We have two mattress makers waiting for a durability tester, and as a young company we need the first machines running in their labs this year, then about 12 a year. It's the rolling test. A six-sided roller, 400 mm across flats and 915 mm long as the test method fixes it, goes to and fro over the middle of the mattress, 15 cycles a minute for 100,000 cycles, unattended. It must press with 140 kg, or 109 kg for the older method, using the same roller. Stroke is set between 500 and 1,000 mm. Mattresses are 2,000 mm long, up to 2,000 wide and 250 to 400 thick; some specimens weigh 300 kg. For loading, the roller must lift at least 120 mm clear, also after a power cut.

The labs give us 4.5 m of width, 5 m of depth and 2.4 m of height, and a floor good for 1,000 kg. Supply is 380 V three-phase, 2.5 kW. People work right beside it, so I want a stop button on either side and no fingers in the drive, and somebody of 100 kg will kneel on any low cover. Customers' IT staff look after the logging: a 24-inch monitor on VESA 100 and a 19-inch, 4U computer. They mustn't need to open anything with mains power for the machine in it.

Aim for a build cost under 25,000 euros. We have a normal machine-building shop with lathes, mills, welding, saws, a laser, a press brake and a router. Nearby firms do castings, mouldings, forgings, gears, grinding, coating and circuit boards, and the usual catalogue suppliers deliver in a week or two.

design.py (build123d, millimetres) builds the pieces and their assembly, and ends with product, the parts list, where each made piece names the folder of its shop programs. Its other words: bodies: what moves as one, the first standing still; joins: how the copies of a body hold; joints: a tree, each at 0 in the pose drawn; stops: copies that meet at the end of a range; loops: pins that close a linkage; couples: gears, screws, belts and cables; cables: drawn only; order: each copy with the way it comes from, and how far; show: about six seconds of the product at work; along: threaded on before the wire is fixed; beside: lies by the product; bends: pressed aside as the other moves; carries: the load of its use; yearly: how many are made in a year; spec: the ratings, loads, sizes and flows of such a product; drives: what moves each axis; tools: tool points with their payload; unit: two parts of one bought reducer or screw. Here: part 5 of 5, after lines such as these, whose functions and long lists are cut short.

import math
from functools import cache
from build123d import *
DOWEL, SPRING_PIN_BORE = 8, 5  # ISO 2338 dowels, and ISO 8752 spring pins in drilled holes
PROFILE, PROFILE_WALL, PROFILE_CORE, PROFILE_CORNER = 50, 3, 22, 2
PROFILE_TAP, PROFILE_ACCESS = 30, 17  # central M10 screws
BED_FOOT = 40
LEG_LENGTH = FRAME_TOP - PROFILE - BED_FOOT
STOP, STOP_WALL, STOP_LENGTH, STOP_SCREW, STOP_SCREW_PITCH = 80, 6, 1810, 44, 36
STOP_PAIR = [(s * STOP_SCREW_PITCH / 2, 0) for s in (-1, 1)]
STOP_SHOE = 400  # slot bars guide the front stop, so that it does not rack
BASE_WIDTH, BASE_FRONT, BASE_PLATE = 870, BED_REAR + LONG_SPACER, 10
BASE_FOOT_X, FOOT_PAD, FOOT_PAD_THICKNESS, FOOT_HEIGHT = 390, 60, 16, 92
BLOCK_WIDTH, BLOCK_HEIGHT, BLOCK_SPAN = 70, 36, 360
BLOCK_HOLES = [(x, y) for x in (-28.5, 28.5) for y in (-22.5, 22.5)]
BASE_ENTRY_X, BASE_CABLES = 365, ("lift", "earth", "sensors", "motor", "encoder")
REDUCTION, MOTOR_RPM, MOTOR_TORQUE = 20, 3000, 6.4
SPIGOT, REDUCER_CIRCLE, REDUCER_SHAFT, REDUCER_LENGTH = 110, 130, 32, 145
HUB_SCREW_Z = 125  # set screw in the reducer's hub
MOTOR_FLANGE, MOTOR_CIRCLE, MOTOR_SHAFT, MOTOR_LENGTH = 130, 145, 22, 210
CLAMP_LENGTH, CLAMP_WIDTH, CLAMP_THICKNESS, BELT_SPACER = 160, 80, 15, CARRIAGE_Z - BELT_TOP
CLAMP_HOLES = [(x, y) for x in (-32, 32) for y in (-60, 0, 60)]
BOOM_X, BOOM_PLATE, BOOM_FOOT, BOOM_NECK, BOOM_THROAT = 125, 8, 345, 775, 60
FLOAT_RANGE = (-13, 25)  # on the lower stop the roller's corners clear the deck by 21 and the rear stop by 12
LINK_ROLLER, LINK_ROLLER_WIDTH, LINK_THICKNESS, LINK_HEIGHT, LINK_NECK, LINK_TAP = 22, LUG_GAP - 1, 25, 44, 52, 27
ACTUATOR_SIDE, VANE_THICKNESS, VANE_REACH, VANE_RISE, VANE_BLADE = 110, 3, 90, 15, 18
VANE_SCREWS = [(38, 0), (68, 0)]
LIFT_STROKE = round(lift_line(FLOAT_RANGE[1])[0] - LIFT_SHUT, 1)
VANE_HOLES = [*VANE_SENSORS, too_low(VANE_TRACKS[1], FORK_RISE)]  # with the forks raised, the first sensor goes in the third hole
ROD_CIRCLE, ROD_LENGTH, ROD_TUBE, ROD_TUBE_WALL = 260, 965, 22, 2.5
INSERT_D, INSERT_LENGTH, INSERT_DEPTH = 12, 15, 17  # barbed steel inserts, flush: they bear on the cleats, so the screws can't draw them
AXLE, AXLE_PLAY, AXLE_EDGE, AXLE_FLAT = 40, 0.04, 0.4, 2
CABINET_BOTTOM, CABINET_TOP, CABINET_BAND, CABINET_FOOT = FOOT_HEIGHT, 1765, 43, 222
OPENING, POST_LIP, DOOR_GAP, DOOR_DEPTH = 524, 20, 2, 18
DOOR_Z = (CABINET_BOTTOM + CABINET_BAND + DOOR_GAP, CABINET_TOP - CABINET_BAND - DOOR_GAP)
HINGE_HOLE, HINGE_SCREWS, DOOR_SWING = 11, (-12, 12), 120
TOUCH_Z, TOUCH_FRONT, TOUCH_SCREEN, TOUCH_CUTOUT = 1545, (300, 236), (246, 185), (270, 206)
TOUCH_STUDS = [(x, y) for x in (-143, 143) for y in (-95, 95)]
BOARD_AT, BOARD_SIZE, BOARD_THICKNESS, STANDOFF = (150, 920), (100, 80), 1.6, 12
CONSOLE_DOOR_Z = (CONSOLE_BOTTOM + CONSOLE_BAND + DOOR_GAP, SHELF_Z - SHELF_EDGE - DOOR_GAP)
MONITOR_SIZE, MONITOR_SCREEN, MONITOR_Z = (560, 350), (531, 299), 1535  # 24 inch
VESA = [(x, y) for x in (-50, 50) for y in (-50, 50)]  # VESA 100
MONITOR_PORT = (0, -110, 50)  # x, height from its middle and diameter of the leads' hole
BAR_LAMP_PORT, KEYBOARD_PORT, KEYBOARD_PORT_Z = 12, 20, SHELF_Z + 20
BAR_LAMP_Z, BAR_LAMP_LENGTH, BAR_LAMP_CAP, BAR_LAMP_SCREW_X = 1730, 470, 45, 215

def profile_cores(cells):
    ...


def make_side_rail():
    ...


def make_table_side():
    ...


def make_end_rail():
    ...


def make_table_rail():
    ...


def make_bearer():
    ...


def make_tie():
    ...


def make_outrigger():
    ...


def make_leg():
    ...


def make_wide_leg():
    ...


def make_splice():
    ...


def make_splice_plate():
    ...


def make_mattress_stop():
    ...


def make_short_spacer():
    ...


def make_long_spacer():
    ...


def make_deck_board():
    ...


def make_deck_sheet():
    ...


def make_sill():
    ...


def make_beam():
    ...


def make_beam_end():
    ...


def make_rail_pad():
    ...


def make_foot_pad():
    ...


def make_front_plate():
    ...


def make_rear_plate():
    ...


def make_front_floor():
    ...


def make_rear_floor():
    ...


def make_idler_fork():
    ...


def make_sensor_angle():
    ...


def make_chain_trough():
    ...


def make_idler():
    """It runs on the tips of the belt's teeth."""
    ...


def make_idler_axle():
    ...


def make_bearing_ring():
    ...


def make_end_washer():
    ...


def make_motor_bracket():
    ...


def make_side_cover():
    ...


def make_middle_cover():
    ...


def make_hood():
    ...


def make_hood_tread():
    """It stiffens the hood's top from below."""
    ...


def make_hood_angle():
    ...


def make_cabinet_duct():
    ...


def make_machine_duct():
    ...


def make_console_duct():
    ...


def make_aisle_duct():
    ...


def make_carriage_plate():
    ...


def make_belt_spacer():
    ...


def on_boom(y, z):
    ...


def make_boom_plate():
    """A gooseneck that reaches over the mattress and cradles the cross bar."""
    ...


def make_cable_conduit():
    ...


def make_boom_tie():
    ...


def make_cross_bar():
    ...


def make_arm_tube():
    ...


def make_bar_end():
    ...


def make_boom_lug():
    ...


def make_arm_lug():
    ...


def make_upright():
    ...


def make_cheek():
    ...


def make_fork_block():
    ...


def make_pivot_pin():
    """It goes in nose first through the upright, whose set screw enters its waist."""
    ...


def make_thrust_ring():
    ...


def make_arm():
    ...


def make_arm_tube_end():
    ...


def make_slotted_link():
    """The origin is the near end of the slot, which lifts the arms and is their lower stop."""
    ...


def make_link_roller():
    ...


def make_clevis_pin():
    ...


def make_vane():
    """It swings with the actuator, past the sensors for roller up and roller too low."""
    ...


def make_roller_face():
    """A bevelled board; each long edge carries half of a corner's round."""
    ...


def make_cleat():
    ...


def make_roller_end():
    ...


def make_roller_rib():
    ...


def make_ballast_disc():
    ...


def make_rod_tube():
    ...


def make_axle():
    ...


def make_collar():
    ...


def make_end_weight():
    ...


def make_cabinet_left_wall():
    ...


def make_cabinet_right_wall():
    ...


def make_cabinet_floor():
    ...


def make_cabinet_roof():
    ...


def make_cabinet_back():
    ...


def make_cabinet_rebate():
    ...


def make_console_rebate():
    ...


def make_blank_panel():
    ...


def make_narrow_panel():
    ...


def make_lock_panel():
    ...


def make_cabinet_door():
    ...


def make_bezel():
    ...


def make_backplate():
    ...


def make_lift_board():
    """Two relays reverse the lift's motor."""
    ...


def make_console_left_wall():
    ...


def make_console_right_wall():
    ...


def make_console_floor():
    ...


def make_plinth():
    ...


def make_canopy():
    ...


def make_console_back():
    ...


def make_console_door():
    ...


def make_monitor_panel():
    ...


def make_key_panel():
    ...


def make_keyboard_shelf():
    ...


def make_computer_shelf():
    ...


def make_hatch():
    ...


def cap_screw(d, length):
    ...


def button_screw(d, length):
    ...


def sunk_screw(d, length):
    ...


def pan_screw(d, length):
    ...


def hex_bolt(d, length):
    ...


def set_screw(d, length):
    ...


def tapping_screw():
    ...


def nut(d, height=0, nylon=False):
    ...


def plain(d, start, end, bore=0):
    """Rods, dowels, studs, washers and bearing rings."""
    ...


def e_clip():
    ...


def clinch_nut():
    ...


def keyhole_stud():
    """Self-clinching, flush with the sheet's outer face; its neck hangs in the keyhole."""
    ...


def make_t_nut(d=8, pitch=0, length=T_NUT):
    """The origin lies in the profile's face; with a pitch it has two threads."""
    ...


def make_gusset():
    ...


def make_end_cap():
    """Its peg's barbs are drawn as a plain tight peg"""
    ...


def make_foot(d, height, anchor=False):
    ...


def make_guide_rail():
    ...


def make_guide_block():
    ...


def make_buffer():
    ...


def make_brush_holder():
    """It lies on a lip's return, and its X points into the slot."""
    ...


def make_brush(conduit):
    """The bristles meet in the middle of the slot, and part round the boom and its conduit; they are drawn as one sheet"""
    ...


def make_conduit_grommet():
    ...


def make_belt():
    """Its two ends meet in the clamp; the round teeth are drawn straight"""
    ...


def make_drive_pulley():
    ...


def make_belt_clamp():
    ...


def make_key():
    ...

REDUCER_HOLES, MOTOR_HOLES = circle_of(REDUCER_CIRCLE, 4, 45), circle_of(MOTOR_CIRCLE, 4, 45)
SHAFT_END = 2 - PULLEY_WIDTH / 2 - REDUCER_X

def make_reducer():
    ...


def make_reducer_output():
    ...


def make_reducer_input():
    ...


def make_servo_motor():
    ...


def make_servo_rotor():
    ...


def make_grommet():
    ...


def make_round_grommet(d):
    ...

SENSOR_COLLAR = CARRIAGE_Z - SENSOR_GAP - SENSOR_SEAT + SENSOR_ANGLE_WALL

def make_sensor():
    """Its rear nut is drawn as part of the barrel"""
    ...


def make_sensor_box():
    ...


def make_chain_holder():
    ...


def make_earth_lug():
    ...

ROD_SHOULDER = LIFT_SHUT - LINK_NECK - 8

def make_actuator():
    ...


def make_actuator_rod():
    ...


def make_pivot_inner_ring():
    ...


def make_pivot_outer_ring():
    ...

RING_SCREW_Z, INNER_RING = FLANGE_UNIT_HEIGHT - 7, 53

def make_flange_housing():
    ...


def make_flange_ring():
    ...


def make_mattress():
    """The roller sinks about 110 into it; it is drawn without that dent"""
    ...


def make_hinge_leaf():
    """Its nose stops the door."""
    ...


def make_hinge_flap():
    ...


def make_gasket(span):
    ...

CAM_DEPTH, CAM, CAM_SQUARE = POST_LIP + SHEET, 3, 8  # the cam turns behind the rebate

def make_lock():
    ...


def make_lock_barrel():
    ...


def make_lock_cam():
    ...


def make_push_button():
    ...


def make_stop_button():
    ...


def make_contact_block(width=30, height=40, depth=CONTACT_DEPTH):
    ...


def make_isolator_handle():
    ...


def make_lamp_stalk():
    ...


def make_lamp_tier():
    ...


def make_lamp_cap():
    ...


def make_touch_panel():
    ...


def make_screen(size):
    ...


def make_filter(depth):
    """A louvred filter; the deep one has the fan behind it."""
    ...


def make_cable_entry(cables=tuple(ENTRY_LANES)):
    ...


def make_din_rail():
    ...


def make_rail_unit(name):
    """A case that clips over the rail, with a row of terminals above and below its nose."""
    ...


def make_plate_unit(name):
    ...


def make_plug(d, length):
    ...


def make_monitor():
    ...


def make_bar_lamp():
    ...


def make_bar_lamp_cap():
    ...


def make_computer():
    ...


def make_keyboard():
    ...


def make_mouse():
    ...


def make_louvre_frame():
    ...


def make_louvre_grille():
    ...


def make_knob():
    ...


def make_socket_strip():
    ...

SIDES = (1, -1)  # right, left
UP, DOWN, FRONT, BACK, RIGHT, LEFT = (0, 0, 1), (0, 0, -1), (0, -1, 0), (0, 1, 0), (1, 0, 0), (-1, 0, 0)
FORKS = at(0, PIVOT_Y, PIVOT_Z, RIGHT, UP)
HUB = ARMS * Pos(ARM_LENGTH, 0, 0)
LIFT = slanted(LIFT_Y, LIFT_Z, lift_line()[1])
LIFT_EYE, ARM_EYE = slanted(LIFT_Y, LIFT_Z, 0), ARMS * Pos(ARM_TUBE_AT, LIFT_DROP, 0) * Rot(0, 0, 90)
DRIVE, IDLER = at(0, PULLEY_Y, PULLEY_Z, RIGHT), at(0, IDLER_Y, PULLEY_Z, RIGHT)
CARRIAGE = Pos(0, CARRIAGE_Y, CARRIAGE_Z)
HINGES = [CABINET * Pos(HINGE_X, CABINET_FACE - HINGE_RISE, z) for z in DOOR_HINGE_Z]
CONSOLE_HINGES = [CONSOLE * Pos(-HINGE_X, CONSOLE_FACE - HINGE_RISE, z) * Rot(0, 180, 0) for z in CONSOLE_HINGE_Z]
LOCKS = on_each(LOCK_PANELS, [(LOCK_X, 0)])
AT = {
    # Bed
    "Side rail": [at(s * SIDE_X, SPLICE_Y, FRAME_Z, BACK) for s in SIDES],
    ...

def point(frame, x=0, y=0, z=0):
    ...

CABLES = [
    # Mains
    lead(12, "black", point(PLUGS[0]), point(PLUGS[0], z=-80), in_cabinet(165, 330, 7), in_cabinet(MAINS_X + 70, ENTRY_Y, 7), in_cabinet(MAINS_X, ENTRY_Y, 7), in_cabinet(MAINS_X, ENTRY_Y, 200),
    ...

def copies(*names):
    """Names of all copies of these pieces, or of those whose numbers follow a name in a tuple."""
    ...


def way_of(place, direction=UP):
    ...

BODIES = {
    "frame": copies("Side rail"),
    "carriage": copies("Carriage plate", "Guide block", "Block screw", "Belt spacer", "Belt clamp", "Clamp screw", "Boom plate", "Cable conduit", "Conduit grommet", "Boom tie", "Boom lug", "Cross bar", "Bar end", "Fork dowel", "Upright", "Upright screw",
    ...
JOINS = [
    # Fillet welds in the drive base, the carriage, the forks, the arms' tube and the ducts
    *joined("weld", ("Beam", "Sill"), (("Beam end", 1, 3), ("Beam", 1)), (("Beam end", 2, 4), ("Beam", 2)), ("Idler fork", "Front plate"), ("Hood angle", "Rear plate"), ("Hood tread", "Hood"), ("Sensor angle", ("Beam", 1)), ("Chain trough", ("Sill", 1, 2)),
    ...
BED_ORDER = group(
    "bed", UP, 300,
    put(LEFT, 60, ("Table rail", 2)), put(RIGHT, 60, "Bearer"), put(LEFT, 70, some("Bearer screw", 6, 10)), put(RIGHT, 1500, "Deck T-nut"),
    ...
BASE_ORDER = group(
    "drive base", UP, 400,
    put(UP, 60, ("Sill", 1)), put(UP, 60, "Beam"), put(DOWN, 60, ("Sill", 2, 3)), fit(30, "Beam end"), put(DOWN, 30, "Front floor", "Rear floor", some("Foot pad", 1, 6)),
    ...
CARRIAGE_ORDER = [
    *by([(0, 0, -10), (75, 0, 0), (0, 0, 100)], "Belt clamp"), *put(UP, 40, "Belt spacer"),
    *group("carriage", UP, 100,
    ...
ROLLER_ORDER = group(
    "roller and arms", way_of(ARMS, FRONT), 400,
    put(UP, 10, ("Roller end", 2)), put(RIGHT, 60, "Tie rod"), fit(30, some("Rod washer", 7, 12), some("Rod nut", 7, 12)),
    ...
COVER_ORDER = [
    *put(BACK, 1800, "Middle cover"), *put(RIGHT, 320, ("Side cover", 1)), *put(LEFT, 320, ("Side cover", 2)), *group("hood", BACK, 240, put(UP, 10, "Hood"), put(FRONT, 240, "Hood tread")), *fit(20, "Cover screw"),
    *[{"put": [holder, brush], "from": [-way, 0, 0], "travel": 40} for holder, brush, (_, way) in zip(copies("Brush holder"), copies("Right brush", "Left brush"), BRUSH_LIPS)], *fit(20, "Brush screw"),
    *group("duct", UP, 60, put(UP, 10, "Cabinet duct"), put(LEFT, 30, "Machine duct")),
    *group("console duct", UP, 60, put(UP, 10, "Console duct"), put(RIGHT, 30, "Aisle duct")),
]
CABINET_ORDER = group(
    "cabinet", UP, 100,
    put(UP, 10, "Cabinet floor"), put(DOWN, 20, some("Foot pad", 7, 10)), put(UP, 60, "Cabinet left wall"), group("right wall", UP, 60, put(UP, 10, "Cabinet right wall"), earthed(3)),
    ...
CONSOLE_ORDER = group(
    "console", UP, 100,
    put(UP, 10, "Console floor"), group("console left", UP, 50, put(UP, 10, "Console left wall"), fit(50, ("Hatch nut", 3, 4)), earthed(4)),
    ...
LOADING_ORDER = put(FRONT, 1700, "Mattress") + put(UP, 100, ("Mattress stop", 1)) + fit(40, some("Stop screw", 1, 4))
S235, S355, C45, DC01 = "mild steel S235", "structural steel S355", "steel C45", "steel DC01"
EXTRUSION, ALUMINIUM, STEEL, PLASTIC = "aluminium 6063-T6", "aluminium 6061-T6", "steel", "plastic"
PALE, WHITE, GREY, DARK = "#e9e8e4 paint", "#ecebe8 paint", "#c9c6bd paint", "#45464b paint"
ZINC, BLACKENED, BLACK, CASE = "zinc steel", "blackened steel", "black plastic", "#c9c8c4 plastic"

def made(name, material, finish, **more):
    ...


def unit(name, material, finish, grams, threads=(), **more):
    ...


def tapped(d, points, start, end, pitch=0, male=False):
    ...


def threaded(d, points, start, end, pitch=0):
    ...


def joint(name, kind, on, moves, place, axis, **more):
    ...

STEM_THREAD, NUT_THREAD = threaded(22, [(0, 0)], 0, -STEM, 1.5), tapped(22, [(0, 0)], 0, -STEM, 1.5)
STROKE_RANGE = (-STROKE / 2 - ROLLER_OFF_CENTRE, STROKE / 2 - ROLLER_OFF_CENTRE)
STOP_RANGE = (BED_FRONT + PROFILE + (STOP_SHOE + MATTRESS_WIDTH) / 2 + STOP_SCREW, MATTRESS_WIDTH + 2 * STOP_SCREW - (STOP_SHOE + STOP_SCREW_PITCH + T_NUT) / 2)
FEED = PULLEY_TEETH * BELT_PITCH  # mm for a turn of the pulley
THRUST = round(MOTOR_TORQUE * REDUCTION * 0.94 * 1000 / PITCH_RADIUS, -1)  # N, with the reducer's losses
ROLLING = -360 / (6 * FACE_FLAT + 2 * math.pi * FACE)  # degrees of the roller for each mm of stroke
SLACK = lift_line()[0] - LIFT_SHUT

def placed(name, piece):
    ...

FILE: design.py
if __name__ == "__main__":
    assembly = Compound(children=[
        *placed("Side rail", make_side_rail()),  # Side rail
        *placed("Table side", make_table_side()),  # Table side
        *placed("End rail", make_end_rail()),  # End rail
        *placed("Table rail", make_table_rail()),  # Table rail
        *placed("Bearer", make_bearer()),  # Bearer
        *placed("Tie", make_tie()),  # Tie
        *placed("Outrigger", make_outrigger()),  # Outrigger
        *placed("Leg", make_leg()),  # Leg
        *placed("Wide leg", make_wide_leg()),  # Wide leg
        *placed("Splice", make_splice()),  # Splice
        *placed("Bearer screw", cap_screw(10, 60)),  # Bearer screw
        *placed("Tie screw", cap_screw(10, 60)),  # Tie screw
        *placed("End rail screw", cap_screw(10, 60)),  # End rail screw
        *placed("Side rail screw", cap_screw(10, 60)),  # Side rail screw
        *placed("Leg screw", cap_screw(10, 60)),  # Leg screw
        *placed("Outrigger screw", button_screw(10, 80)),  # Outrigger screw
        *placed("Splice screw", button_screw(10, 70)),  # Splice screw
        *placed("Splice plate", make_splice_plate()),  # Splice plate
        *placed("Gusset", make_gusset()),  # Gusset
        *placed("Rail T-nut", make_t_nut()),  # Rail T-nut
        *placed("Leg T-nut", make_t_nut()),  # Leg T-nut
        *placed("Gusset screw", cap_screw(8, 16)),  # Gusset screw
        *placed("Bed foot", make_foot(10, BED_FOOT + 25)),  # Bed foot
        *placed("Bed foot nut", nut(10, 5)),  # Bed foot nut
        *placed("End cap", make_end_cap()),  # End cap
        *placed("Deck board", make_deck_board()),  # Deck board
        *placed("Deck T-nut", make_t_nut(6)),  # Deck T-nut
        *placed("Deck screw", sunk_screw(6, 25)),  # Deck screw
        *placed("Deck sheet", make_deck_sheet()),  # Deck sheet
        *placed("Mattress stop", make_mattress_stop()),  # Mattress stop
        *placed("Stop T-nut", make_t_nut(8, STOP_SCREW_PITCH, STOP_SHOE)),  # Stop T-nut
        *placed("Rear stop T-nut", make_t_nut()),  # Rear stop T-nut
        *placed("Stop screw", cap_screw(8, 30)),  # Stop screw
        *placed("Short spacer", make_short_spacer()),  # Short spacer
        *placed("Mattress", make_mattress()),  # Mattress
        *placed("Sill", make_sill()),  # Sill
        *placed("Beam", make_beam()),  # Beam
        *placed("Beam end", make_beam_end()),  # Beam end
        *placed("Rail pad", make_rail_pad()),  # Rail pad
        *placed("Front plate", make_front_plate()),  # Front plate
        *placed("Rear plate", make_rear_plate()),  # Rear plate
        *placed("End plate screw", cap_screw(10, 25)),  # End plate screw
        *placed("Foot pad", make_foot_pad()),  # Foot pad
        *placed("Foot nut", nut(16, 8)),  # Foot nut
        *placed("Base foot", make_foot(16, FOOT_HEIGHT, anchor=True)),  # Base foot
        *placed("Front floor", make_front_floor()),  # Front floor
        *placed("Rear floor", make_rear_floor()),  # Rear floor
        *placed("Base entry", make_cable_entry(BASE_CABLES)),  # Base entry
        *placed("Idler fork", make_idler_fork()),  # Idler fork
        *placed("Sensor angle", make_sensor_angle()),  # Sensor angle
        *placed("Chain trough", make_chain_trough()),  # Chain trough
        *placed("Guide rail", make_guide_rail()),  # Guide rail
        *placed("Guide block", make_guide_block()),  # Guide block
        *placed("Rail screw", cap_screw(6, 25)),  # Rail screw
        *placed("Buffer", make_buffer()),  # Buffer
        *placed("Long spacer", make_long_spacer()),  # Long spacer
        *placed("Base T-nut", make_t_nut()),  # Base T-nut
        *placed("Base screw", cap_screw(8, 50)),  # Base screw
        *placed("Idler", make_idler()),  # Idler
        *placed("Idler axle", make_idler_axle()),  # Idler axle
        *placed("Idler outer ring", plain(52, 0, 15, 34.2)),  # Idler outer ring
        *placed("Idler inner ring", plain(33.6, 0, 15, 25)),  # Idler inner ring
        *placed("Bearing ring", make_bearing_ring()),  # Bearing ring
        *placed("Jack bolt", hex_bolt(10, 130)),  # Jack bolt
        *placed("Jack nut", nut(10)),  # Jack nut
        *placed("Motor bracket", make_motor_bracket()),  # Motor bracket
        *placed("Bracket dowel", plain(DOWEL, 0, 24, SPRING_PIN_BORE)),  # Bracket dowel
        *placed("Bracket screw", cap_screw(12, 30)),  # Bracket screw
        *placed("Reducer", make_reducer()),  # Reducer
        *placed("Reducer output", make_reducer_output()),  # Reducer output
        *placed("Reducer input", make_reducer_input()),  # Reducer input
        *placed("Hub screw", set_screw(8, 10)),  # Hub screw
        *placed("Reducer screw", cap_screw(8, 35)),  # Reducer screw
        *placed("Servo motor", make_servo_motor()),  # Servo motor
        *placed("Servo rotor", make_servo_rotor()),  # Servo rotor
        *placed("Motor screw", cap_screw(8, 25)),  # Motor screw
        *placed("Drive pulley", make_drive_pulley()),  # Drive pulley
        *placed("Pulley key", make_key()),  # Pulley key
        *placed("End washer", make_end_washer()),  # End washer
        *placed("End screw", button_screw(10, 25)),  # End screw
        *placed("Belt", make_belt()),  # Belt
        *placed("Grommet", make_grommet()),  # Grommet
        *placed("Stroke sensor", make_sensor()),  # Stroke sensor
        *placed("Sensor nut", nut(12, 6)),  # Sensor nut
        *placed("Sensor box", make_sensor_box()),  # Sensor box
        *placed("Sensor box screw", cap_screw(5, 35)),  # Sensor box screw
        *placed("Earth screw", cap_screw(6, 10)),  # Earth screw
        *placed("Chain holder", make_chain_holder()),  # Chain holder
        *placed("Holder screw", cap_screw(4, 45)),  # Holder screw
        *placed("Side cover", make_side_cover()),  # Side cover
        *placed("Middle cover", make_middle_cover()),  # Middle cover
        *placed("Brush holder", make_brush_holder()),  # Brush holder
        *placed("Right brush", make_brush(conduit=True)),  # Right brush
        *placed("Left brush", make_brush(conduit=False)),  # Left brush
        *placed("Brush screw", tapping_screw()),  # Brush screw
        *placed("Hood", make_hood()),  # Hood
        *placed("Hood tread", make_hood_tread()),  # Hood tread
        *placed("Hood angle", make_hood_angle()),  # Hood angle
        *placed("Cover screw", button_screw(5, 10)),  # Cover screw
        *placed("Cabinet duct", make_cabinet_duct()),  # Cabinet duct
        *placed("Machine duct", make_machine_duct()),  # Machine duct
        *placed("Console duct", make_console_duct()),  # Console duct
        *placed("Aisle duct", make_aisle_duct()),  # Aisle duct
        *placed("Carriage plate", make_carriage_plate()),  # Carriage plate
        *placed("Block screw", cap_screw(8, 25)),  # Block screw
        *placed("Belt spacer", make_belt_spacer()),  # Belt spacer
        *placed("Belt clamp", make_belt_clamp()),  # Belt clamp
        *placed("Clamp screw", cap_screw(6, 50)),  # Clamp screw
        *placed("Boom plate", make_boom_plate()),  # Boom plate
        *placed("Cable conduit", make_cable_conduit()),  # Cable conduit
        *placed("Conduit grommet", make_conduit_grommet()),  # Conduit grommet
        *placed("Boom tie", make_boom_tie()),  # Boom tie
        *placed("Boom lug", make_boom_lug()),  # Boom lug
        *placed("Cross bar", make_cross_bar()),  # Cross bar
        *placed("Bar end", make_bar_end()),  # Bar end
        *placed("Fork dowel", plain(DOWEL, 0, 20)),  # Fork dowel
        *placed("Upright", make_upright()),  # Upright
        *placed("Upright screw", cap_screw(12, 20)),  # Upright screw
        *placed("Fork block", make_fork_block()),  # Fork block
        *placed("Cheek", make_cheek()),  # Cheek
        *placed("Pivot pin", make_pivot_pin()),  # Pivot pin
        *placed("Pin screw", set_screw(8, 16)),  # Pin screw
        *placed("Pivot inner ring", make_pivot_inner_ring()),  # Pivot inner ring
        *placed("Pivot outer ring", make_pivot_outer_ring()),  # Pivot outer ring
        *placed("Thrust ring", make_thrust_ring()),  # Thrust ring
        *placed("Vane sensor", make_sensor()),  # Vane sensor
        *placed("Actuator", make_actuator()),  # Actuator
        *placed("Actuator rod", make_actuator_rod()),  # Actuator rod
        *placed("Link nut", nut(16, 8)),  # Link nut
        *placed("Slotted link", make_slotted_link()),  # Slotted link
        *placed("Link roller", make_link_roller()),  # Link roller
        *placed("Clevis pin", make_clevis_pin()),  # Clevis pin
        *placed("Clevis clip", e_clip()),  # Clevis clip
        *placed("Vane", make_vane()),  # Vane
        *placed("Vane screw", button_screw(5, 10)),  # Vane screw
        *placed("Arm", make_arm()),  # Arm
        *placed("Arm tube", make_arm_tube()),  # Arm tube
        *placed("Arm tube end", make_arm_tube_end()),  # Arm tube end
        *placed("Arm dowel", plain(DOWEL, 0, 40, SPRING_PIN_BORE)),  # Arm dowel
        *placed("Arm lug", make_arm_lug()),  # Arm lug
        *placed("Arm screw", cap_screw(12, 30)),  # Arm screw
        *placed("Pinch screw", cap_screw(8, 70)),  # Pinch screw
        *placed("Pinch nut", nut(8, nylon=True)),  # Pinch nut
        *placed("Axle", make_axle()),  # Axle
        *placed("Collar", make_collar()),  # Collar
        *placed("Collar screw", set_screw(8, 10)),  # Collar screw
        *placed("End weight", make_end_weight()),  # End weight
        *placed("Weight screw", set_screw(10, 30)),  # Weight screw
        *placed("Flange ring", make_flange_ring()),  # Flange ring
        *placed("Ring screw", set_screw(8, 8)),  # Ring screw
        *placed("Roller face", make_roller_face()),  # Roller face
        *placed("Cleat", make_cleat()),  # Cleat
        *placed("Face insert", plain(INSERT_D, 0, INSERT_LENGTH, 6)),  # Face insert
        *placed("Face washer", plain(12, 0, 1.6, 6.4)),  # Face washer
        *placed("Face screw", cap_screw(6, 35)),  # Face screw
        *placed("Rim screw", button_screw(8, 30)),  # Rim screw
        *placed("Roller end", make_roller_end()),  # Roller end
        *placed("Roller rib", make_roller_rib()),  # Roller rib
        *placed("Ballast disc", make_ballast_disc()),  # Ballast disc
        *placed("Rod tube", make_rod_tube()),  # Rod tube
        *placed("Tie rod", plain(16, -ROD_LENGTH, 0)),  # Tie rod
        *placed("Rod washer", plain(30, 0, 3, 17)),  # Rod washer
        *placed("Rod nut", nut(16, nylon=True)),  # Rod nut
        *placed("Flange housing", make_flange_housing()),  # Flange housing
        *placed("Flange washer", plain(24, 0, 2.5, 13)),  # Flange washer
        *placed("Flange bolt", hex_bolt(12, 30)),  # Flange bolt
        *placed("Cabinet floor", make_cabinet_floor()),  # Cabinet floor
        *placed("Cabinet left wall", make_cabinet_left_wall()),  # Cabinet left wall
        *placed("Cabinet right wall", make_cabinet_right_wall()),  # Cabinet right wall
        *placed("Cabinet roof", make_cabinet_roof()),  # Cabinet roof
        *placed("Cabinet rebate", make_cabinet_rebate()),  # Cabinet rebate
        *placed("Cabinet gasket", make_gasket(DOOR_Z)),  # Cabinet gasket
        *placed("Cabinet back", make_cabinet_back()),  # Cabinet back
        *placed("Cabinet foot", make_foot(16, CABINET_BOTTOM + 20)),  # Cabinet foot
        *placed("Cabinet door", make_cabinet_door()),  # Cabinet door
        *placed("Hinge leaf", make_hinge_leaf()),  # Hinge leaf
        *placed("Hinge flap", make_hinge_flap()),  # Hinge flap
        *placed("Leaf screw", tapping_screw()),  # Leaf screw
        *placed("Flap screw", tapping_screw()),  # Flap screw
        *placed("Lock", make_lock()),  # Lock
        *placed("Lock barrel", make_lock_barrel()),  # Lock barrel
        *placed("Lock cam", make_lock_cam()),  # Lock cam
        *placed("Cam screw", button_screw(5, 8)),  # Cam screw
        *placed("Ring nut", plain(28, 0, 4, 22)),  # Ring nut
        *placed("Blank panel", make_blank_panel()),  # Blank panel
        *placed("Lock panel", make_lock_panel()),  # Lock panel
        *placed("Narrow panel", make_narrow_panel()),  # Narrow panel
        *placed("Panel screw", tapping_screw()),  # Panel screw
        *placed("Bezel", make_bezel()),  # Bezel
        *placed("Bezel screw", tapping_screw()),  # Bezel screw
        *placed("Touch panel", make_touch_panel()),  # Touch panel
        *placed("Touch screen", make_screen(TOUCH_SCREEN)),  # Touch screen
        *placed("Touch panel nut", nut(4)),  # Touch panel nut
        *placed("Stop button", make_stop_button()),  # Stop button
        *placed("Push button", make_push_button()),  # Push button
        *placed("Lit button", make_push_button()),  # Lit button
        *placed("Contact block", make_contact_block()),  # Contact block
        *placed("Lamp stalk", make_lamp_stalk()),  # Lamp stalk
        *placed("Green lamp", make_lamp_tier()),  # Green lamp
        *placed("Amber lamp", make_lamp_tier()),  # Amber lamp
        *placed("Red lamp", make_lamp_tier()),  # Red lamp
        *placed("Lamp cap", make_lamp_cap()),  # Lamp cap
        *placed("Isolator handle", make_isolator_handle()),  # Isolator handle
        *placed("Isolator", make_contact_block(90, 70, 70)),  # Isolator
        *placed("Filter fan", make_filter(55)),  # Filter fan
        *placed("Outlet filter", make_filter(12)),  # Outlet filter
        *placed("Filter screw", tapping_screw()),  # Filter screw
        *placed("Cable entry", make_cable_entry()),  # Cable entry
        *placed("Entry screw", tapping_screw()),  # Entry screw
        *placed("Back screw", tapping_screw()),  # Back screw
        *placed("Backplate", make_backplate()),  # Backplate
        *placed("Backplate stud", plain(8, 0, 30)),  # Backplate stud
        *placed("Backplate nut", nut(8)),  # Backplate nut
        *placed("Plate stud", plain(4, 0, 8)),  # Plate stud
        *placed("DIN rail", make_din_rail()),  # DIN rail
        *placed("DIN rail nut", nut(4)),  # DIN rail nut
        *placed("Main breaker", make_rail_unit("Main breaker")),  # Main breaker
        *placed("Control breaker", make_rail_unit("Control breaker")),  # Control breaker
        *placed("Contactor", make_rail_unit("Contactor")),  # Contactor
        *placed("Safety relay", make_rail_unit("Safety relay")),  # Safety relay
        *placed("Power supply", make_rail_unit("Power supply")),  # Power supply
        *placed("Buffer module", make_rail_unit("Buffer module")),  # Buffer module
        *placed("Branch fuse", make_rail_unit("Branch fuse")),  # Branch fuse
        *placed("PLC", make_rail_unit("PLC")),  # PLC
        *placed("Lift contactor", make_rail_unit("Lift contactor")),  # Lift contactor
        *placed("Terminal strip", make_rail_unit("Terminal strip")),  # Terminal strip
        *placed("Line filter", make_plate_unit("Line filter")),  # Line filter
        *placed("Servo drive", make_plate_unit("Servo drive")),  # Servo drive
        *placed("Brake resistor", make_plate_unit("Brake resistor")),  # Brake resistor
        *placed("Battery", make_plate_unit("Battery")),  # Battery
        *placed("Unit nut", nut(4)),  # Unit nut
        *placed("Lift board", make_lift_board()),  # Lift board
        *placed("Board standoff", plain(4.2, 0, STANDOFF, 3)),  # Board standoff
        *placed("Board screw", pan_screw(3, 6)),  # Board screw
        *placed("Earth stud", plain(6, 0, 12)),  # Earth stud
        *placed("Earth lug", make_earth_lug()),  # Earth lug
        *placed("Earth nut", nut(6)),  # Earth nut
        *placed("Mains plug", make_plug(64, 130)),  # Mains plug
        *placed("Plinth", make_plinth()),  # Plinth
        *placed("Plinth screw", tapping_screw()),  # Plinth screw
        *placed("Console floor", make_console_floor()),  # Console floor
        *placed("Console left wall", make_console_left_wall()),  # Console left wall
        *placed("Console right wall", make_console_right_wall()),  # Console right wall
        *placed("Canopy", make_canopy()),  # Canopy
        *placed("Console rebate", make_console_rebate()),  # Console rebate
        *placed("Console gasket", make_gasket(CONSOLE_DOOR_Z)),  # Console gasket
        *placed("Console back", make_console_back()),  # Console back
        *placed("Console door", make_console_door()),  # Console door
        *placed("Console panel screw", tapping_screw()),  # Console panel screw
        *placed("Console leaf", make_hinge_leaf()),  # Console leaf
        *placed("Console flap", make_hinge_flap()),  # Console flap
        *placed("Monitor panel", make_monitor_panel()),  # Monitor panel
        *placed("Key panel", make_key_panel()),  # Key panel
        *placed("Keyboard shelf", make_keyboard_shelf()),  # Keyboard shelf
        *placed("Computer shelf", make_computer_shelf()),  # Computer shelf
        *placed("Monitor grommet", make_round_grommet(MONITOR_PORT[2])),  # Monitor grommet
        *placed("Lamp grommet", make_round_grommet(BAR_LAMP_PORT)),  # Lamp grommet
        *placed("Keyboard grommet", make_round_grommet(KEYBOARD_PORT)),  # Keyboard grommet
        *placed("Monitor", make_monitor()),  # Monitor
        *placed("Monitor screen", make_screen(MONITOR_SCREEN)),  # Monitor screen
        *placed("Monitor screw", cap_screw(4, 8)),  # Monitor screw
        *placed("Bar lamp", make_bar_lamp()),  # Bar lamp
        *placed("Bar lamp cap", make_bar_lamp_cap()),  # Bar lamp cap
        *placed("Computer", make_computer()),  # Computer
        *placed("Computer screw", tapping_screw()),  # Computer screw
        *placed("Keyboard", make_keyboard()),  # Keyboard
        *placed("Mouse", make_mouse()),  # Mouse
        *placed("Hatch", make_hatch()),  # Hatch
        *placed("Hatch stud", keyhole_stud()),  # Hatch stud
        *placed("Hatch nut", clinch_nut()),  # Hatch nut
        *placed("Hatch knob", make_knob()),  # Hatch knob
        *placed("Louvre frame", make_louvre_frame()),  # Louvre frame
        *placed("Louvre grille", make_louvre_grille()),  # Louvre grille
        *placed("Louvre screw", tapping_screw()),  # Louvre screw
        *placed("Socket strip", make_socket_strip()),  # Socket strip
        *placed("Strip screw", tapping_screw()),  # Strip screw
        *placed("Console plug", make_plug(36, 55)),  # Console plug
    ])

product = {
    "name": "Mattress rolling durability tester",
    "yearly": 12,
    "pieces": {
        "Side rail": made("Side rail", EXTRUSION, PALE),
        "Table side": made("Table side", EXTRUSION, PALE),
        "End rail": made("End rail", EXTRUSION, PALE),
        "Table rail": made("Table rail", EXTRUSION, PALE),
        "Bearer": made("Bearer", EXTRUSION, PALE),
        "Tie": made("Tie", EXTRUSION, PALE),
        "Outrigger": made("Outrigger", EXTRUSION, PALE),
        "Leg": made("Leg", EXTRUSION, PALE, threads=tapped(10, profile_cores(1), 0, PROFILE_TAP) + tapped(10, profile_cores(1), LEG_LENGTH, LEG_LENGTH - PROFILE_TAP)),
        "Wide leg": made("Wide leg", EXTRUSION, PALE, threads=tapped(10, profile_cores(2), 0, PROFILE_TAP) + tapped(10, profile_cores(2), LEG_LENGTH, LEG_LENGTH - PROFILE_TAP)),
        "Splice": made("Splice", EXTRUSION, PALE),
        "Bearer screw": {"bought": "ISO4762 M10x60"},
        "Tie screw": {"bought": "ISO4762 M10x60"},
        "End rail screw": {"bought": "ISO4762 M10x60"},
        "Side rail screw": {"bought": "ISO4762 M10x60"},
        "Leg screw": {"bought": "ISO4762 M10x60"},
        "Outrigger screw": {"bought": "ISO7380 M10x80"},
        "Splice screw": {"bought": "ISO7380 M10x70"},
        "Splice plate": made("Splice plate", ALUMINIUM, PALE),
        "Gusset": unit("die-cast gusset 50 x 50", "aluminium", "aluminium", 65),
        "Rail T-nut": unit("T-slot nut M8, slot 8", STEEL, ZINC, 19, tapped(8, [(0, 0)], -PROFILE_WALL / 2, -10)),
        "Leg T-nut": unit("T-slot nut M8, slot 8", STEEL, ZINC, 19, tapped(8, [(0, 0)], -PROFILE_WALL / 2, -10)),
        "Gusset screw": {"bought": "ISO4762 M8x16"},
        "Bed foot": unit("levelling foot M10, 50", STEEL, ZINC, 150, threaded(10, [(0, 0)], 20, BED_FOOT + 25)),
        "Bed foot nut": {"bought": "ISO4035 M10"},
        "End cap": unit("profile end cap 50 x 50", PLASTIC, "#e6e6e2 plastic", 9),
        "Deck board": made("Deck board", "plywood", "plywood"),
        "Deck T-nut": unit("T-slot nut M6, slot 8", STEEL, ZINC, 21, tapped(6, [(0, 0)], -PROFILE_WALL / 2, -10)),
        "Deck screw": {"bought": "ISO10642 M6x25"},
        "Deck sheet": made("Deck sheet", "stainless steel 304", "#b0b0ae paint"),
        "Mattress stop": made("Mattress stop", EXTRUSION, PALE),
        "Stop T-nut": unit("T-slot bar 400 with two threads M8, slot 8", STEEL, ZINC, 470, tapped(8, STOP_PAIR, -PROFILE_WALL / 2, -10)),
        "Rear stop T-nut": unit("T-slot nut M8, slot 8", STEEL, ZINC, 19, tapped(8, [(0, 0)], -PROFILE_WALL / 2, -10)),
        "Stop screw": {"bought": "ISO4762 M8x30", "finish": "blackened steel"},
        "Short spacer": made("Short spacer", ALUMINIUM, "aluminium"),
        "Mattress": unit("pillow-top mattress 2000 x 1500", "foam", "#f1efe9 fabric", 45000, prop=True),
        "Sill": made("Sill", S235, DARK),
        "Beam": made("Beam", S235, DARK),
        "Beam end": made("Beam end", S235, DARK),
        "Rail pad": made("Rail pad", S235, DARK),
        "Front plate": made("Front plate", S235, DARK),
        "Rear plate": made("Rear plate", S235, DARK),
        "End plate screw": {"bought": "ISO4762 M10x25"},
        "Foot pad": made("Foot pad", S235, DARK, threads=tapped(16, [(0, 0)], 0, FOOT_PAD_THICKNESS)),
        "Foot nut": {"bought": "ISO4035 M16"},
        "Base foot": unit("levelling foot M16 with anchor lug", STEEL, ZINC, 560, threaded(16, [(0, 0)], 20, FOOT_HEIGHT)),
        "Front floor": made("Front floor", DC01, DARK),
        "Rear floor": made("Rear floor", DC01, DARK),
        "Base entry": unit("cable entry frame with five strain-relief grommets", PLASTIC, BLACK, 90),
        "Idler fork": made("Idler fork", S235, DARK),
        "Sensor angle": made("Sensor angle", S235, DARK),
        "Chain trough": made("Chain trough", DC01, DARK),
        "Guide rail": unit("linear guide size 25, rail 1720 with two flange blocks", STEEL, "steel", 5470),
        "Guide block": unit("linear guide size 25, rail 1720 with two flange blocks", STEEL, "steel", 590, tapped(8, BLOCK_HOLES, BLOCK_HEIGHT, BLOCK_HEIGHT - 14)),
        "Rail screw": {"bought": "ISO4762 M6x25"},
        "Buffer": unit("rubber buffer 40 x 30, M8", "rubber", "black rubber", 55, threaded(8, [(0, 0)], 0, -BASE_PLATE)),
        "Long spacer": made("Long spacer", ALUMINIUM, "aluminium"),
        "Base T-nut": unit("T-slot nut M8, slot 8", STEEL, ZINC, 19, tapped(8, [(0, 0)], -PROFILE_WALL / 2, -10)),
        "Base screw": {"bought": "ISO4762 M8x50"},
        "Idler": made("Idler", ALUMINIUM, "aluminium"),
        "Idler axle": made("Idler axle", C45, BLACKENED),
        "Idler outer ring": {"bought": "BEARING 6205"},
        "Idler inner ring": {"bought": "BEARING 6205"},
        "Bearing ring": made("Bearing ring", C45, BLACKENED),
        "Jack bolt": {"bought": "ISO4017 M10x130"},
        "Jack nut": {"bought": "ISO4032 M10"},
        "Motor bracket": made("Motor bracket", S235, ZINC),
        "Bracket dowel": unit("spring pin ISO 8752 8 x 24", "spring steel", BLACKENED, 6),
        "Bracket screw": {"bought": "ISO4762 M12x30"},
        "Reducer": unit("planetary reducer 20:1, size 115, 310 N m", STEEL, "#3b4f7a paint", 7000, tapped(8, REDUCER_HOLES, 0, 16) + tapped(8, MOTOR_HOLES, REDUCER_LENGTH, REDUCER_LENGTH - 18)),
        "Reducer output": unit("planetary reducer 20:1, size 115, 310 N m", STEEL, "steel", 1150, tapped(10, [(0, 0)], SHAFT_END, SHAFT_END + 24)),
        "Reducer input": unit("planetary reducer 20:1, size 115, 310 N m", STEEL, "steel", 700, [{"male": False, "d": 8, "pitch": 1.25, "from": [0, 21.5, HUB_SCREW_Z], "to": [0, MOTOR_SHAFT / 2, HUB_SCREW_Z]}]),
        "Hub screw": {"bought": "ISO4026 M8x10"},
        "Reducer screw": {"bought": "ISO4762 M8x35"},
        "Servo motor": unit("servo motor 400 V 2 kW 3000 rpm with 24 V brake and absolute encoder", STEEL, "black paint", 6800),
        "Servo rotor": unit("servo motor 400 V 2 kW 3000 rpm with 24 V brake and absolute encoder", STEEL, "steel", 2700),
        "Motor screw": {"bought": "ISO4762 M8x25"},
        "Drive pulley": unit("timing pulley HTD 60-8M-50, bore 32 with keyway", STEEL, BLACKENED, 4900),
        "Pulley key": unit("parallel key DIN 6885 A 10 x 8 x 50", STEEL, "steel", 30),
        "End washer": made("End washer", C45, BLACKENED),
        "End screw": {"bought": "ISO7380 M10x25"},
        "Belt": unit("timing belt HTD 8M-50, steel cords, 4000 long", "TPU", "black rubber", 1330),
        "Grommet": unit("oval grommet 100 x 40", "rubber", "black rubber", 13),
        "Stroke sensor": unit("inductive sensor M12, 24 V, 4 mm", "brass", "nickel", 40, threaded(12, [(0, 0)], 0, -SENSOR_COLLAR, 1)),
        "Sensor nut": {"bought": "ISO4035 M12x1"},
        "Sensor box": unit("sensor distributor 24 V with keyed M12 plugs", PLASTIC, "#e0b020 plastic", 280),
        "Sensor box screw": {"bought": "ISO4762 M5x35"},
        "Earth screw": {"bought": "ISO4762 M6x10"},
        "Chain holder": unit("end holder for round drag chain 32", PLASTIC, BLACK, 55),
        "Holder screw": {"bought": "ISO4762 M4x45"},
        "Side cover": made("Side cover", S235, DARK),
        "Middle cover": made("Middle cover", S235, DARK),
        "Brush holder": unit("strip brush 1774 in an aluminium holder, nylon bristles 19", "aluminium", "aluminium", 300),
        "Right brush": unit("strip brush 1774 in an aluminium holder, nylon bristles 19", "PA6", BLACK, 80, flexible=True),
        "Left brush": unit("strip brush 1774 in an aluminium holder, nylon bristles 19", "PA6", BLACK, 80, flexible=True),
        "Brush screw": {"bought": "TAPPING 4.2x9.5"},
        "Hood": made("Hood", DC01, DARK),
        "Hood tread": made("Hood tread", S235, DARK),
        "Hood angle": made("Hood angle", S235, DARK),
        "Cover screw": {"bought": "ISO7380 M5x10"},
        "Cabinet duct": made("Cabinet duct", EXTRUSION, PALE),
        "Machine duct": made("Machine duct", EXTRUSION, PALE),
        "Console duct": made("Console duct", EXTRUSION, PALE),
        "Aisle duct": made("Aisle duct", EXTRUSION, PALE),
        "Carriage plate": made("Carriage plate", S355, WHITE),
        "Block screw": {"bought": "ISO4762 M8x25"},
        "Belt spacer": made("Belt spacer", ALUMINIUM, "aluminium"),
        "Belt clamp": unit("belt clamping plate HTD 8M-50", "aluminium", "aluminium", 470, tapped(6, CLAMP_HOLES, 0, -CLAMP_THICKNESS)),
        "Clamp screw": {"bought": "ISO4762 M6x50"},
        "Boom plate": made("Boom plate", S355, WHITE, threads=tapped(12, [on_boom(*p) for p in VANE_HOLES], BOOM_PLATE, 0, 1)),
        "Cable conduit": made("Cable conduit", S235, WHITE),
        "Conduit grommet": unit("push-in grommet for tube 40 x 10", PLASTIC, BLACK, 2),
        "Boom tie": made("Boom tie", S355, WHITE),
        "Boom lug": made("Boom lug", S355, WHITE),
        "Cross bar": made("Cross bar", S355, WHITE),
        "Bar end": made("Bar end", S355, WHITE),
        "Fork dowel": {"bought": "ISO2338 8x20"},
        "Upright": made("Upright", S235, WHITE),
        "Upright screw": {"bought": "ISO4762 M12x20"},
        "Fork block": made("Fork block", S235, WHITE),
        "Cheek": made("Cheek", S235, WHITE),
        "Pivot pin": made("Pivot pin", C45, BLACKENED),
        "Pin screw": {"bought": "ISO4026 M8x16"},
        "Pivot inner ring": unit("spherical plain bearing GE 25 UK, 25 x 42 x 20, PTFE-lined", "bearing steel 100Cr6", "chrome", 60),
        "Pivot outer ring": unit("spherical plain bearing GE 25 UK, 25 x 42 x 20, PTFE-lined", "bearing steel 100Cr6", "steel", 55),
        "Thrust ring": made("Thrust ring", "phosphor bronze", "bronze"),
        "Vane sensor": unit("inductive sensor M12, 24 V, 4 mm", "brass", "nickel", 40, threaded(12, [(0, 0)], 0, -SENSOR_COLLAR, 1)),
        "Actuator": unit("linear actuator 24 V 9 A, 6.8 kN, stroke 140, self-locking, with end switches", "aluminium", "#4a4c50 paint", 5200, tapped(5, VANE_SCREWS, ACTUATOR_SIDE, ACTUATOR_SIDE - 10)),
        "Actuator rod": unit("linear actuator 24 V 9 A, 6.8 kN, stroke 140, self-locking, with end switches", "stainless steel", "chrome", 1000, [{"male": True, "d": 16, "pitch": 2, "from": [ROD_SHOULDER, 0, 0], "to": [ROD_SHOULDER + 31, 0, 0]}]),
        "Link nut": {"bought": "ISO4035 M16"},
        "Slotted link": made("Slotted link", C45, BLACKENED, threads=[{"male": False, "d": 16, "pitch": 2, "from": [-LINK_NECK, 0, 0], "to": [LINK_TAP - LINK_NECK, 0, 0]}]),
        "Link roller": made("Link roller", "phosphor bronze", "bronze"),
        "Clevis pin": made("Clevis pin", C45, BLACKENED),
        "Clevis clip": {"bought": "DIN6799 12"},
        "Vane": made("Vane", S235, ZINC),
        "Vane screw": {"bought": "ISO7380 M5x10"},
        "Arm": made("Arm", ALUMINIUM, "aluminium"),
        "Arm tube": made("Arm tube", S355, DARK),
        "Arm tube end": made("Arm tube end", S355, DARK),
        "Arm dowel": unit("spring pin ISO 8752 8 x 40", "spring steel", BLACKENED, 10),
        "Arm lug": made("Arm lug", S355, DARK),
        "Arm screw": {"bought": "ISO4762 M12x30"},
        "Pinch screw": {"bought": "ISO4762 M8x70"},
        "Pinch nut": {"bought": "ISO7040 M8"},
        "Axle": made("Axle", C45, "steel"),
        "Collar": made("Collar", C45, BLACKENED),
        "Collar screw": {"bought": "ISO4026 M8x10"},
        "End weight": made("End weight", C45, "nickel"),
        "Weight screw": {"bought": "ISO4026 M10x30"},
        "Flange ring": unit("flange bearing unit, bore 40, four bolts, sealed", STEEL, "steel", 400, [{"male": False, "d": 8, "pitch": 1.25, "from": [-INNER_RING / 2, 0, RING_SCREW_Z], "to": [-AXLE / 2, 0, RING_SCREW_Z]}]),
        "Ring screw": {"bought": "ISO4026 M8x8"},
        "Roller face": made("Roller face", "plywood", "#dcae2c paint"),
        "Cleat": made("Cleat", S235, ZINC),
        "Face insert": unit("barbed knurled insert for wood M6, 12 x 15", STEEL, ZINC, 9, tapped(6, [(0, 0)], 0, INSERT_LENGTH)),
        "Face washer": {"bought": "ISO7089 M6"},
        "Face screw": {"bought": "ISO4762 M6x35"},
        "Rim screw": {"bought": "ISO7380 M8x30"},
        "Roller end": made("Roller end", S235, "#a9a9ad paint"),
        "Roller rib": made("Roller rib", S235, ZINC),
        "Ballast disc": made("Ballast disc", S235, ZINC),
        "Rod tube": made("Rod tube", S235, ZINC),
        "Tie rod": {"bought": "ROD M16x965"},
        "Rod washer": {"bought": "ISO7089 M16"},
        "Rod nut": {"bought": "ISO7040 M16"},
        "Flange housing": unit("flange bearing unit, bore 40, four bolts, sealed", "cast iron", "#9a9ca0 paint", 1600),
        "Flange washer": {"bought": "ISO7089 M12"},
        "Flange bolt": {"bought": "ISO4017 M12x30"},
        "Cabinet floor": made("Cabinet floor", DC01, GREY),
        "Cabinet left wall": made("Cabinet left wall", DC01, GREY),
        "Cabinet right wall": made("Cabinet right wall", DC01, GREY),
        "Cabinet roof": made("Cabinet roof", DC01, GREY),
        "Cabinet rebate": made("Cabinet rebate", DC01, GREY),
        "Cabinet gasket": unit("self-adhesive EPDM foam strip 12 x 3, 4.2 m", "foam", "black rubber", 25),
        "Cabinet back": made("Cabinet back", DC01, GREY),
        "Cabinet foot": unit("levelling foot M16, 50", STEEL, ZINC, 310, threaded(16, [(0, 0)], 20, CABINET_BOTTOM + 20)),
        "Cabinet door": made("Cabinet door", DC01, GREY),
        "Hinge leaf": unit("cabinet hinge 40, black", "zinc", "black paint", 18),
        "Hinge flap": unit("cabinet hinge 40, black", "zinc", "black paint", 15),
        "Leaf screw": {"bought": "TAPPING 4.2x9.5"},
        "Flap screw": {"bought": "TAPPING 4.2x9.5"},
        "Lock": unit("quarter-turn lock 22", "zinc", GREY, 45, threaded(22, [(0, 0)], 0, -POST_LIP, 1.5)),
        "Lock barrel": unit("quarter-turn lock 22", "zinc", GREY, 18, tapped(5, [(0, 0)], 0.2 - CAM_DEPTH - CAM, 8 - CAM_DEPTH)),
        "Lock cam": unit("cam 42 for a quarter-turn lock, square 8", STEEL, ZINC, 21),
        "Cam screw": {"bought": "ISO7380 M5x8"},
        "Ring nut": unit("ring nut M22 x 1.5", "zinc", GREY, 6, tapped(22, [(0, 0)], 0, 4, 1.5)),
        "Blank panel": made("Blank panel", "aluminium 5052-H32", GREY),
        "Lock panel": made("Lock panel", "aluminium 5052-H32", GREY),
        "Narrow panel": made("Narrow panel", "aluminium 5052-H32", GREY),
        "Panel screw": {"bought": "TAPPING 4.2x9.5"},
        "Bezel": made("Bezel", "aluminium 5052-H32", "#b4b2bd paint"),
        "Bezel screw": {"bought": "TAPPING 4.2x9.5"},
        "Touch panel": unit("touch panel 12.1 inch, 24 V 15 W", PLASTIC, "#b4b2bd plastic", 2000, threaded(4, TOUCH_STUDS, 0, -12)),
        "Touch screen": unit("touch panel 12.1 inch, 24 V 15 W", PLASTIC, "#b9d0fa plastic", 200),
        "Touch panel nut": {"bought": "ISO4032 M4"},
        "Stop button": unit("emergency stop button 22, latching", PLASTIC, "#7a1c16 plastic", 35, STEM_THREAD),
        "Push button": unit("push button 22", PLASTIC, BLACK, 18, STEM_THREAD),
        "Lit button": unit("push button 22 with green lamp 24 V", PLASTIC, "#9fe8a0 plastic", 18, STEM_THREAD),
        "Contact block": unit("contact block, two channels, 24 V 3 A, with ring nut", PLASTIC, BLACK, 45, NUT_THREAD),
        "Lamp stalk": unit("signal tower 45, three tiers, 24 V 3 W, on a stalk", "aluminium", "aluminium", 230, STEM_THREAD),
        "Green lamp": unit("signal tower 45, three tiers, 24 V 3 W, on a stalk", PLASTIC, "#b6f08a plastic", 30),
        "Amber lamp": unit("signal tower 45, three tiers, 24 V 3 W, on a stalk", PLASTIC, "#b98a24 plastic", 30),
        "Red lamp": unit("signal tower 45, three tiers, 24 V 3 W, on a stalk", PLASTIC, "#6e1c18 plastic", 30),
        "Lamp cap": unit("signal tower 45, three tiers, 24 V 3 W, on a stalk", PLASTIC, BLACK, 12),
        "Isolator handle": unit("rotary handle for a main switch, lockable", PLASTIC, "red plastic", 60, STEM_THREAD),
        "Isolator": unit("main switch, six poles, 400 V 25 A, 24 V DC 25 A", PLASTIC, CASE, 320, NUT_THREAD),
        "Filter fan": unit("filter fan 24 V 5 W", PLASTIC, CASE, 450),
        "Outlet filter": unit("outlet filter 125", PLASTIC, CASE, 200),
        "Filter screw": {"bought": "TAPPING 4.2x9.5"},
        "Cable entry": unit("cable entry frame with strain-relief grommets", PLASTIC, BLACK, 90),
        "Entry screw": {"bought": "TAPPING 4.2x9.5"},
        "Back screw": {"bought": "TAPPING 4.2x9.5"},
        "Backplate": made("Backplate", "galvanised steel DX51D", ZINC),
        "Backplate stud": {"bought": "STUD M8x30"},
        "Backplate nut": {"bought": "ISO4032 M8"},
        "Plate stud": {"bought": "STUD M4x8"},
        "DIN rail": unit("top-hat rail 35 x 7.5, 400 long", STEEL, ZINC, 150),
        "DIN rail nut": {"bought": "ISO4032 M4"},
        "Main breaker": unit("circuit breaker, three poles, 400 V 10 A, with rail clip", PLASTIC, CASE, 340),
        "Control breaker": unit("circuit breaker, two poles, 230 V 6 A, with rail clip", PLASTIC, CASE, 230),
        "Contactor": unit("contactor 400 V 12 A, coil 24 V, with rail clip", PLASTIC, "#55585c plastic", 400),
        "Safety relay": unit("safety relay, two channels, 24 V 3 W, with rail clip", PLASTIC, "#e8c020 plastic", 300),

        "Power supply": unit("power supply 230 V to 24 V 20 A, with rail clip", PLASTIC, "aluminium", 1100),
        "Buffer module": unit("DC UPS module 24 V 20 A with battery protection, with rail clip", PLASTIC, "aluminium", 550),
        "Branch fuse": unit("electronic fuse 24 V, four channels of 2 A, with rail clip", PLASTIC, CASE, 150),
        "PLC": unit("PLC 24 V 12 W, 14 inputs, 10 outputs, retentive counter, with rail clip", PLASTIC, "#3f5560 plastic", 480),
        "Lift contactor": unit("contactor 24 V DC 20 A with mirror contact, coil 24 V, with rail clip", PLASTIC, "#55585c plastic", 400),
        "Terminal strip": unit("terminal strip, 20 poles, 24 A, with rail clip", PLASTIC, CASE, 320),
        "Line filter": unit("line filter 400 V 10 A", "aluminium", "aluminium", 900),
        "Servo drive": unit("servo drive 400 V 2 kW, 18 A peak, safe torque off, with fan", "aluminium", "black paint", 2900),
        "Brake resistor": unit("braking resistor 80 ohm 200 W with thermal switch", "aluminium", "aluminium", 700),
        "Battery": unit("lead battery module 24 V 7 Ah with 20 A fuse", "steel", "#55585c paint", 5400),
        "Unit nut": {"bought": "ISO4032 M4"},
        "Lift board": made("Lift board", "FR4", "green plastic"),
        "Board standoff": {"bought": "STANDOFF M3x12"},
        "Board screw": {"bought": "ISO7045 M3x6"},
        "Earth stud": {"bought": "STUD M6x12"},
        "Earth lug": unit("ring terminal M6, earth", "copper", "tin", 4),
        "Earth nut": {"bought": "ISO4032 M6"},
        "Mains plug": unit("mains plug IEC 60309, five poles, 400 V 16 A", PLASTIC, "red plastic", 220),
        "Plinth": made("Plinth", DC01, "black paint"),
        "Plinth screw": {"bought": "TAPPING 4.2x9.5"},
        "Console floor": made("Console floor", DC01, GREY),
        "Console left wall": made("Console left wall", DC01, GREY),
        "Console right wall": made("Console right wall", DC01, GREY),
        "Canopy": made("Canopy", DC01, GREY),
        "Console rebate": made("Console rebate", DC01, GREY),
        "Console gasket": unit("self-adhesive EPDM foam strip 12 x 3, 2.6 m", "foam", "black rubber", 15),
        "Console back": made("Console back", DC01, GREY),
        "Console door": made("Console door", DC01, GREY),
        "Console panel screw": {"bought": "TAPPING 4.2x9.5"},
        "Console leaf": unit("cabinet hinge 40, grey", "zinc", GREY, 18),
        "Console flap": unit("cabinet hinge 40, grey", "zinc", GREY, 15),
        "Monitor panel": made("Monitor panel", DC01, GREY),
        "Key panel": made("Key panel", DC01, GREY),
        "Keyboard shelf": made("Keyboard shelf", DC01, GREY),
        "Computer shelf": made("Computer shelf", DC01, GREY),
        "Monitor grommet": unit("grommet 50", "rubber", "black rubber", 4),
        "Lamp grommet": unit("grommet 12", "rubber", "black rubber", 1),
        "Keyboard grommet": unit("grommet 20", "rubber", "black rubber", 2),
        "Monitor": unit("monitor 24 inch, 230 V 25 W", PLASTIC, BLACK, 3200, tapped(4, VESA, 0, 10)),
        "Monitor screen": unit("monitor 24 inch, 230 V 25 W", PLASTIC, "#f2f5fc plastic", 500),
        "Monitor screw": {"bought": "ISO4762 M4x8"},
        "Bar lamp": unit("LED bar lamp 230 V 6 W", PLASTIC, "#d8d6cf plastic", 400, tapped(4, [(s * BAR_LAMP_SCREW_X, 0) for s in SIDES], 0, 10)),
        "Bar lamp cap": unit("LED bar lamp 230 V 6 W", PLASTIC, BLACK, 40),
        "Computer": unit("industrial PC, 19 inch 4 U, 230 V 250 W, with 24 V input and output card", STEEL, "black paint", 14000),
        "Computer screw": {"bought": "TAPPING 4.2x9.5"},
        "Keyboard": unit("USB keyboard", PLASTIC, CASE, 650),
        "Mouse": unit("USB mouse", PLASTIC, "#45464a plastic", 90),
        "Hatch": made("Hatch", DC01, GREY),
        "Hatch stud": unit("self-clinching keyhole stud 8", "stainless steel", "steel", 1.3),
        "Hatch nut": {"bought": "CLINCH M6"},
        "Hatch knob": unit("knurled knob screw M6 x 10", PLASTIC, BLACK, 12, threaded(6, [(0, 0)], 0, -10)),
        "Louvre frame": unit("louvred fan unit 24 V 4 W", PLASTIC, BLACK, 600),
        "Louvre grille": unit("louvred fan unit 24 V 4 W", PLASTIC, CASE, 150),
        "Louvre screw": {"bought": "TAPPING 4.2x9.5"},
        "Socket strip": unit("socket strip 230 V 10 A with switch and fuse", PLASTIC, BLACK, 480),
        "Strip screw": {"bought": "TAPPING 4.2x9.5"},
        "Console plug": unit("mains plug 230 V 16 A, earthed", PLASTIC, BLACK, 40),
    },
    "bodies": BODIES,
    "joins": JOINS,
    "joints": [
        joint("stroke", "slide", "frame", "carriage", CARRIAGE, BACK, range=STROKE_RANGE),
        joint("float", "hinge", "carriage", "arms", FORKS, LEFT, range=FLOAT_RANGE, holds_by="load"),
        joint("spin", "hinge", "arms", "roller", HUB, RIGHT),
        joint("lift", "slide", "actuator", "lift rod", LIFT, way_of(LIFT, RIGHT), range=[0, LIFT_STROKE], after={"float": FLOAT_RANGE[1]}),
        joint("actuator swing", "hinge", "carriage", "actuator", LIFT, LEFT),
        joint("pulley", "hinge", "frame", "pulley", DRIVE, RIGHT),
        joint("rotor", "hinge", "frame", "rotor", DRIVE, RIGHT),
        joint("idler", "hinge", "frame", "idler", IDLER, RIGHT),
        joint("front stop", "slide", "frame", "front stop", AT["Mattress stop"][0], BACK, range=STOP_RANGE, holds_by=["Stop T-nut-1", "Table rail-1"]),
        joint("door lock", "hinge", "door", "door cam", LOCKS[0], FRONT, range=[0, 90]),
        joint("door", "hinge", "frame", "door", HINGES[1], UP, range=[0, DOOR_SWING], after={"door lock": 90}),
        joint("console lock", "hinge", "console door", "console cam", LOCKS[1], BACK, range=[0, 90]),
        joint("console door", "hinge", "frame", "console door", CONSOLE_HINGES[0], DOWN, range=[0, DOOR_SWING], after={"console lock": 90}),
    ],
    "stops": [
        {"joint": "float", "at": FLOAT_RANGE[0], "between": ["Link roller-1", "Slotted link-1"]},
        {"joint": "float", "at": FLOAT_RANGE[1], "between": ["Link roller-1", "Slotted link-1"]},
        {"joint": "front stop", "at": STOP_RANGE[0], "between": ["Stop T-nut-1", "End rail-1"]},
        {"joint": "front stop", "at": STOP_RANGE[1], "between": ["Stop T-nut-1", "Rear stop T-nut-2"]},
        {"joint": "door", "at": 0, "between": ["Cabinet door-1", "Cabinet gasket-1"]},
        {"joint": "console door", "at": 0, "between": ["Console door-1", "Console gasket-1"]},
        {"joint": "door", "at": DOOR_SWING, "between": ["Cabinet door-1", "Hinge leaf-2"]},
        {"joint": "console door", "at": DOOR_SWING, "between": ["Console door-1", "Console leaf-1"]},
    ],
    "bends": [[brush, runner] for brush in copies("Right brush") for runner in ("Boom plate-1", "Cable conduit-1")] + [[brush, "Boom plate-2"] for brush in copies("Left brush")],
    "loops": [{"between": ["lift rod", "arms"], "type": "slot", "at": list(point(ARM_EYE)), "axis": RIGHT, "along": way_of(LIFT, RIGHT)}],
    "couples": [
        {"follows": "pulley", "drive": "stroke", "ratio": -360 / FEED, "between": ["Drive pulley-1", "Belt clamp-1"], "belt": "Belt-1"},
        {"follows": "idler", "drive": "pulley", "between": ["Idler-1", "Drive pulley-1"], "belt": "Belt-1"},
        {"follows": "rotor", "drive": "pulley", "ratio": REDUCTION, "between": ["Reducer input-1", "Reducer output-1"], "unit": True},
    ],
    "drives": [
        {"joint": "stroke", "by": ["Servo motor-1", "Servo rotor-1"], "rated": THRUST, "peak": 3000, "speed": MOTOR_RPM / REDUCTION / 60 * FEED, "brake": True},  # the drive limits the peak to spare the reducer and belt
        {"joint": "lift", "by": ["Actuator-1", "Actuator rod-1"], "rated": 6800, "peak": 6800, "speed": 14, "brake": True},  # it holds by its self-locking screw
    ],
    "tools": [{"on": "Axle-1", "at": list(point(HUB)), "payload_kg": 140}],
    "carries": [
        {"on": ["Deck sheet-1"], "newtons": 4300},  # a specimen of 300 kg and the roller
        {"on": ["Middle cover-1"], "newtons": 1000},  # a fitter who kneels on the covers
        {"on": ["Side cover-1"], "newtons": 1000},
        {"on": ["Hood-1"], "newtons": 1000},
    ],
    # The cabinets and the ducts stand on the floor apart from the machine, joined to it by cables only
    # The drive base is anchored to the floor through its feet's lugs; the anchors are left out
    "beside": copies("Cabinet floor", "Console floor", "Cabinet duct", "Machine duct", "Console duct", "Aisle duct"),
    "cables": CABLES,
    "order": BED_ORDER + BASE_ORDER + CARRIAGE_ORDER + ROLLER_ORDER + COVER_ORDER + CABINET_ORDER + CONSOLE_ORDER + LOADING_ORDER,
    "show": [
        {"light": True, "seconds": 0.2},
        {"move": {"stroke": STROKE_RANGE[0], "spin": ROLLING * STROKE_RANGE[0]}, "seconds": 1.8},
        {"move": {"stroke": STROKE_RANGE[1], "spin": ROLLING * STROKE_RANGE[1]}, "seconds": 2},
        {"move": {"stroke": 0, "spin": 0, "lift": SLACK - 1}, "seconds": 0.6},
        {"move": {"lift": LIFT_STROKE - 1, "float": FLOAT_RANGE[1]}, "seconds": 1.2},
        {"move": {"lift": 0, "float": 0}, "seconds": 1},
    ],
    "spec": {
        "grams": 865000,
        "volts": 380,
        "watts": 2500,
        "mates": [["Monitor panel-1", "VESA 100"]],
    },
}
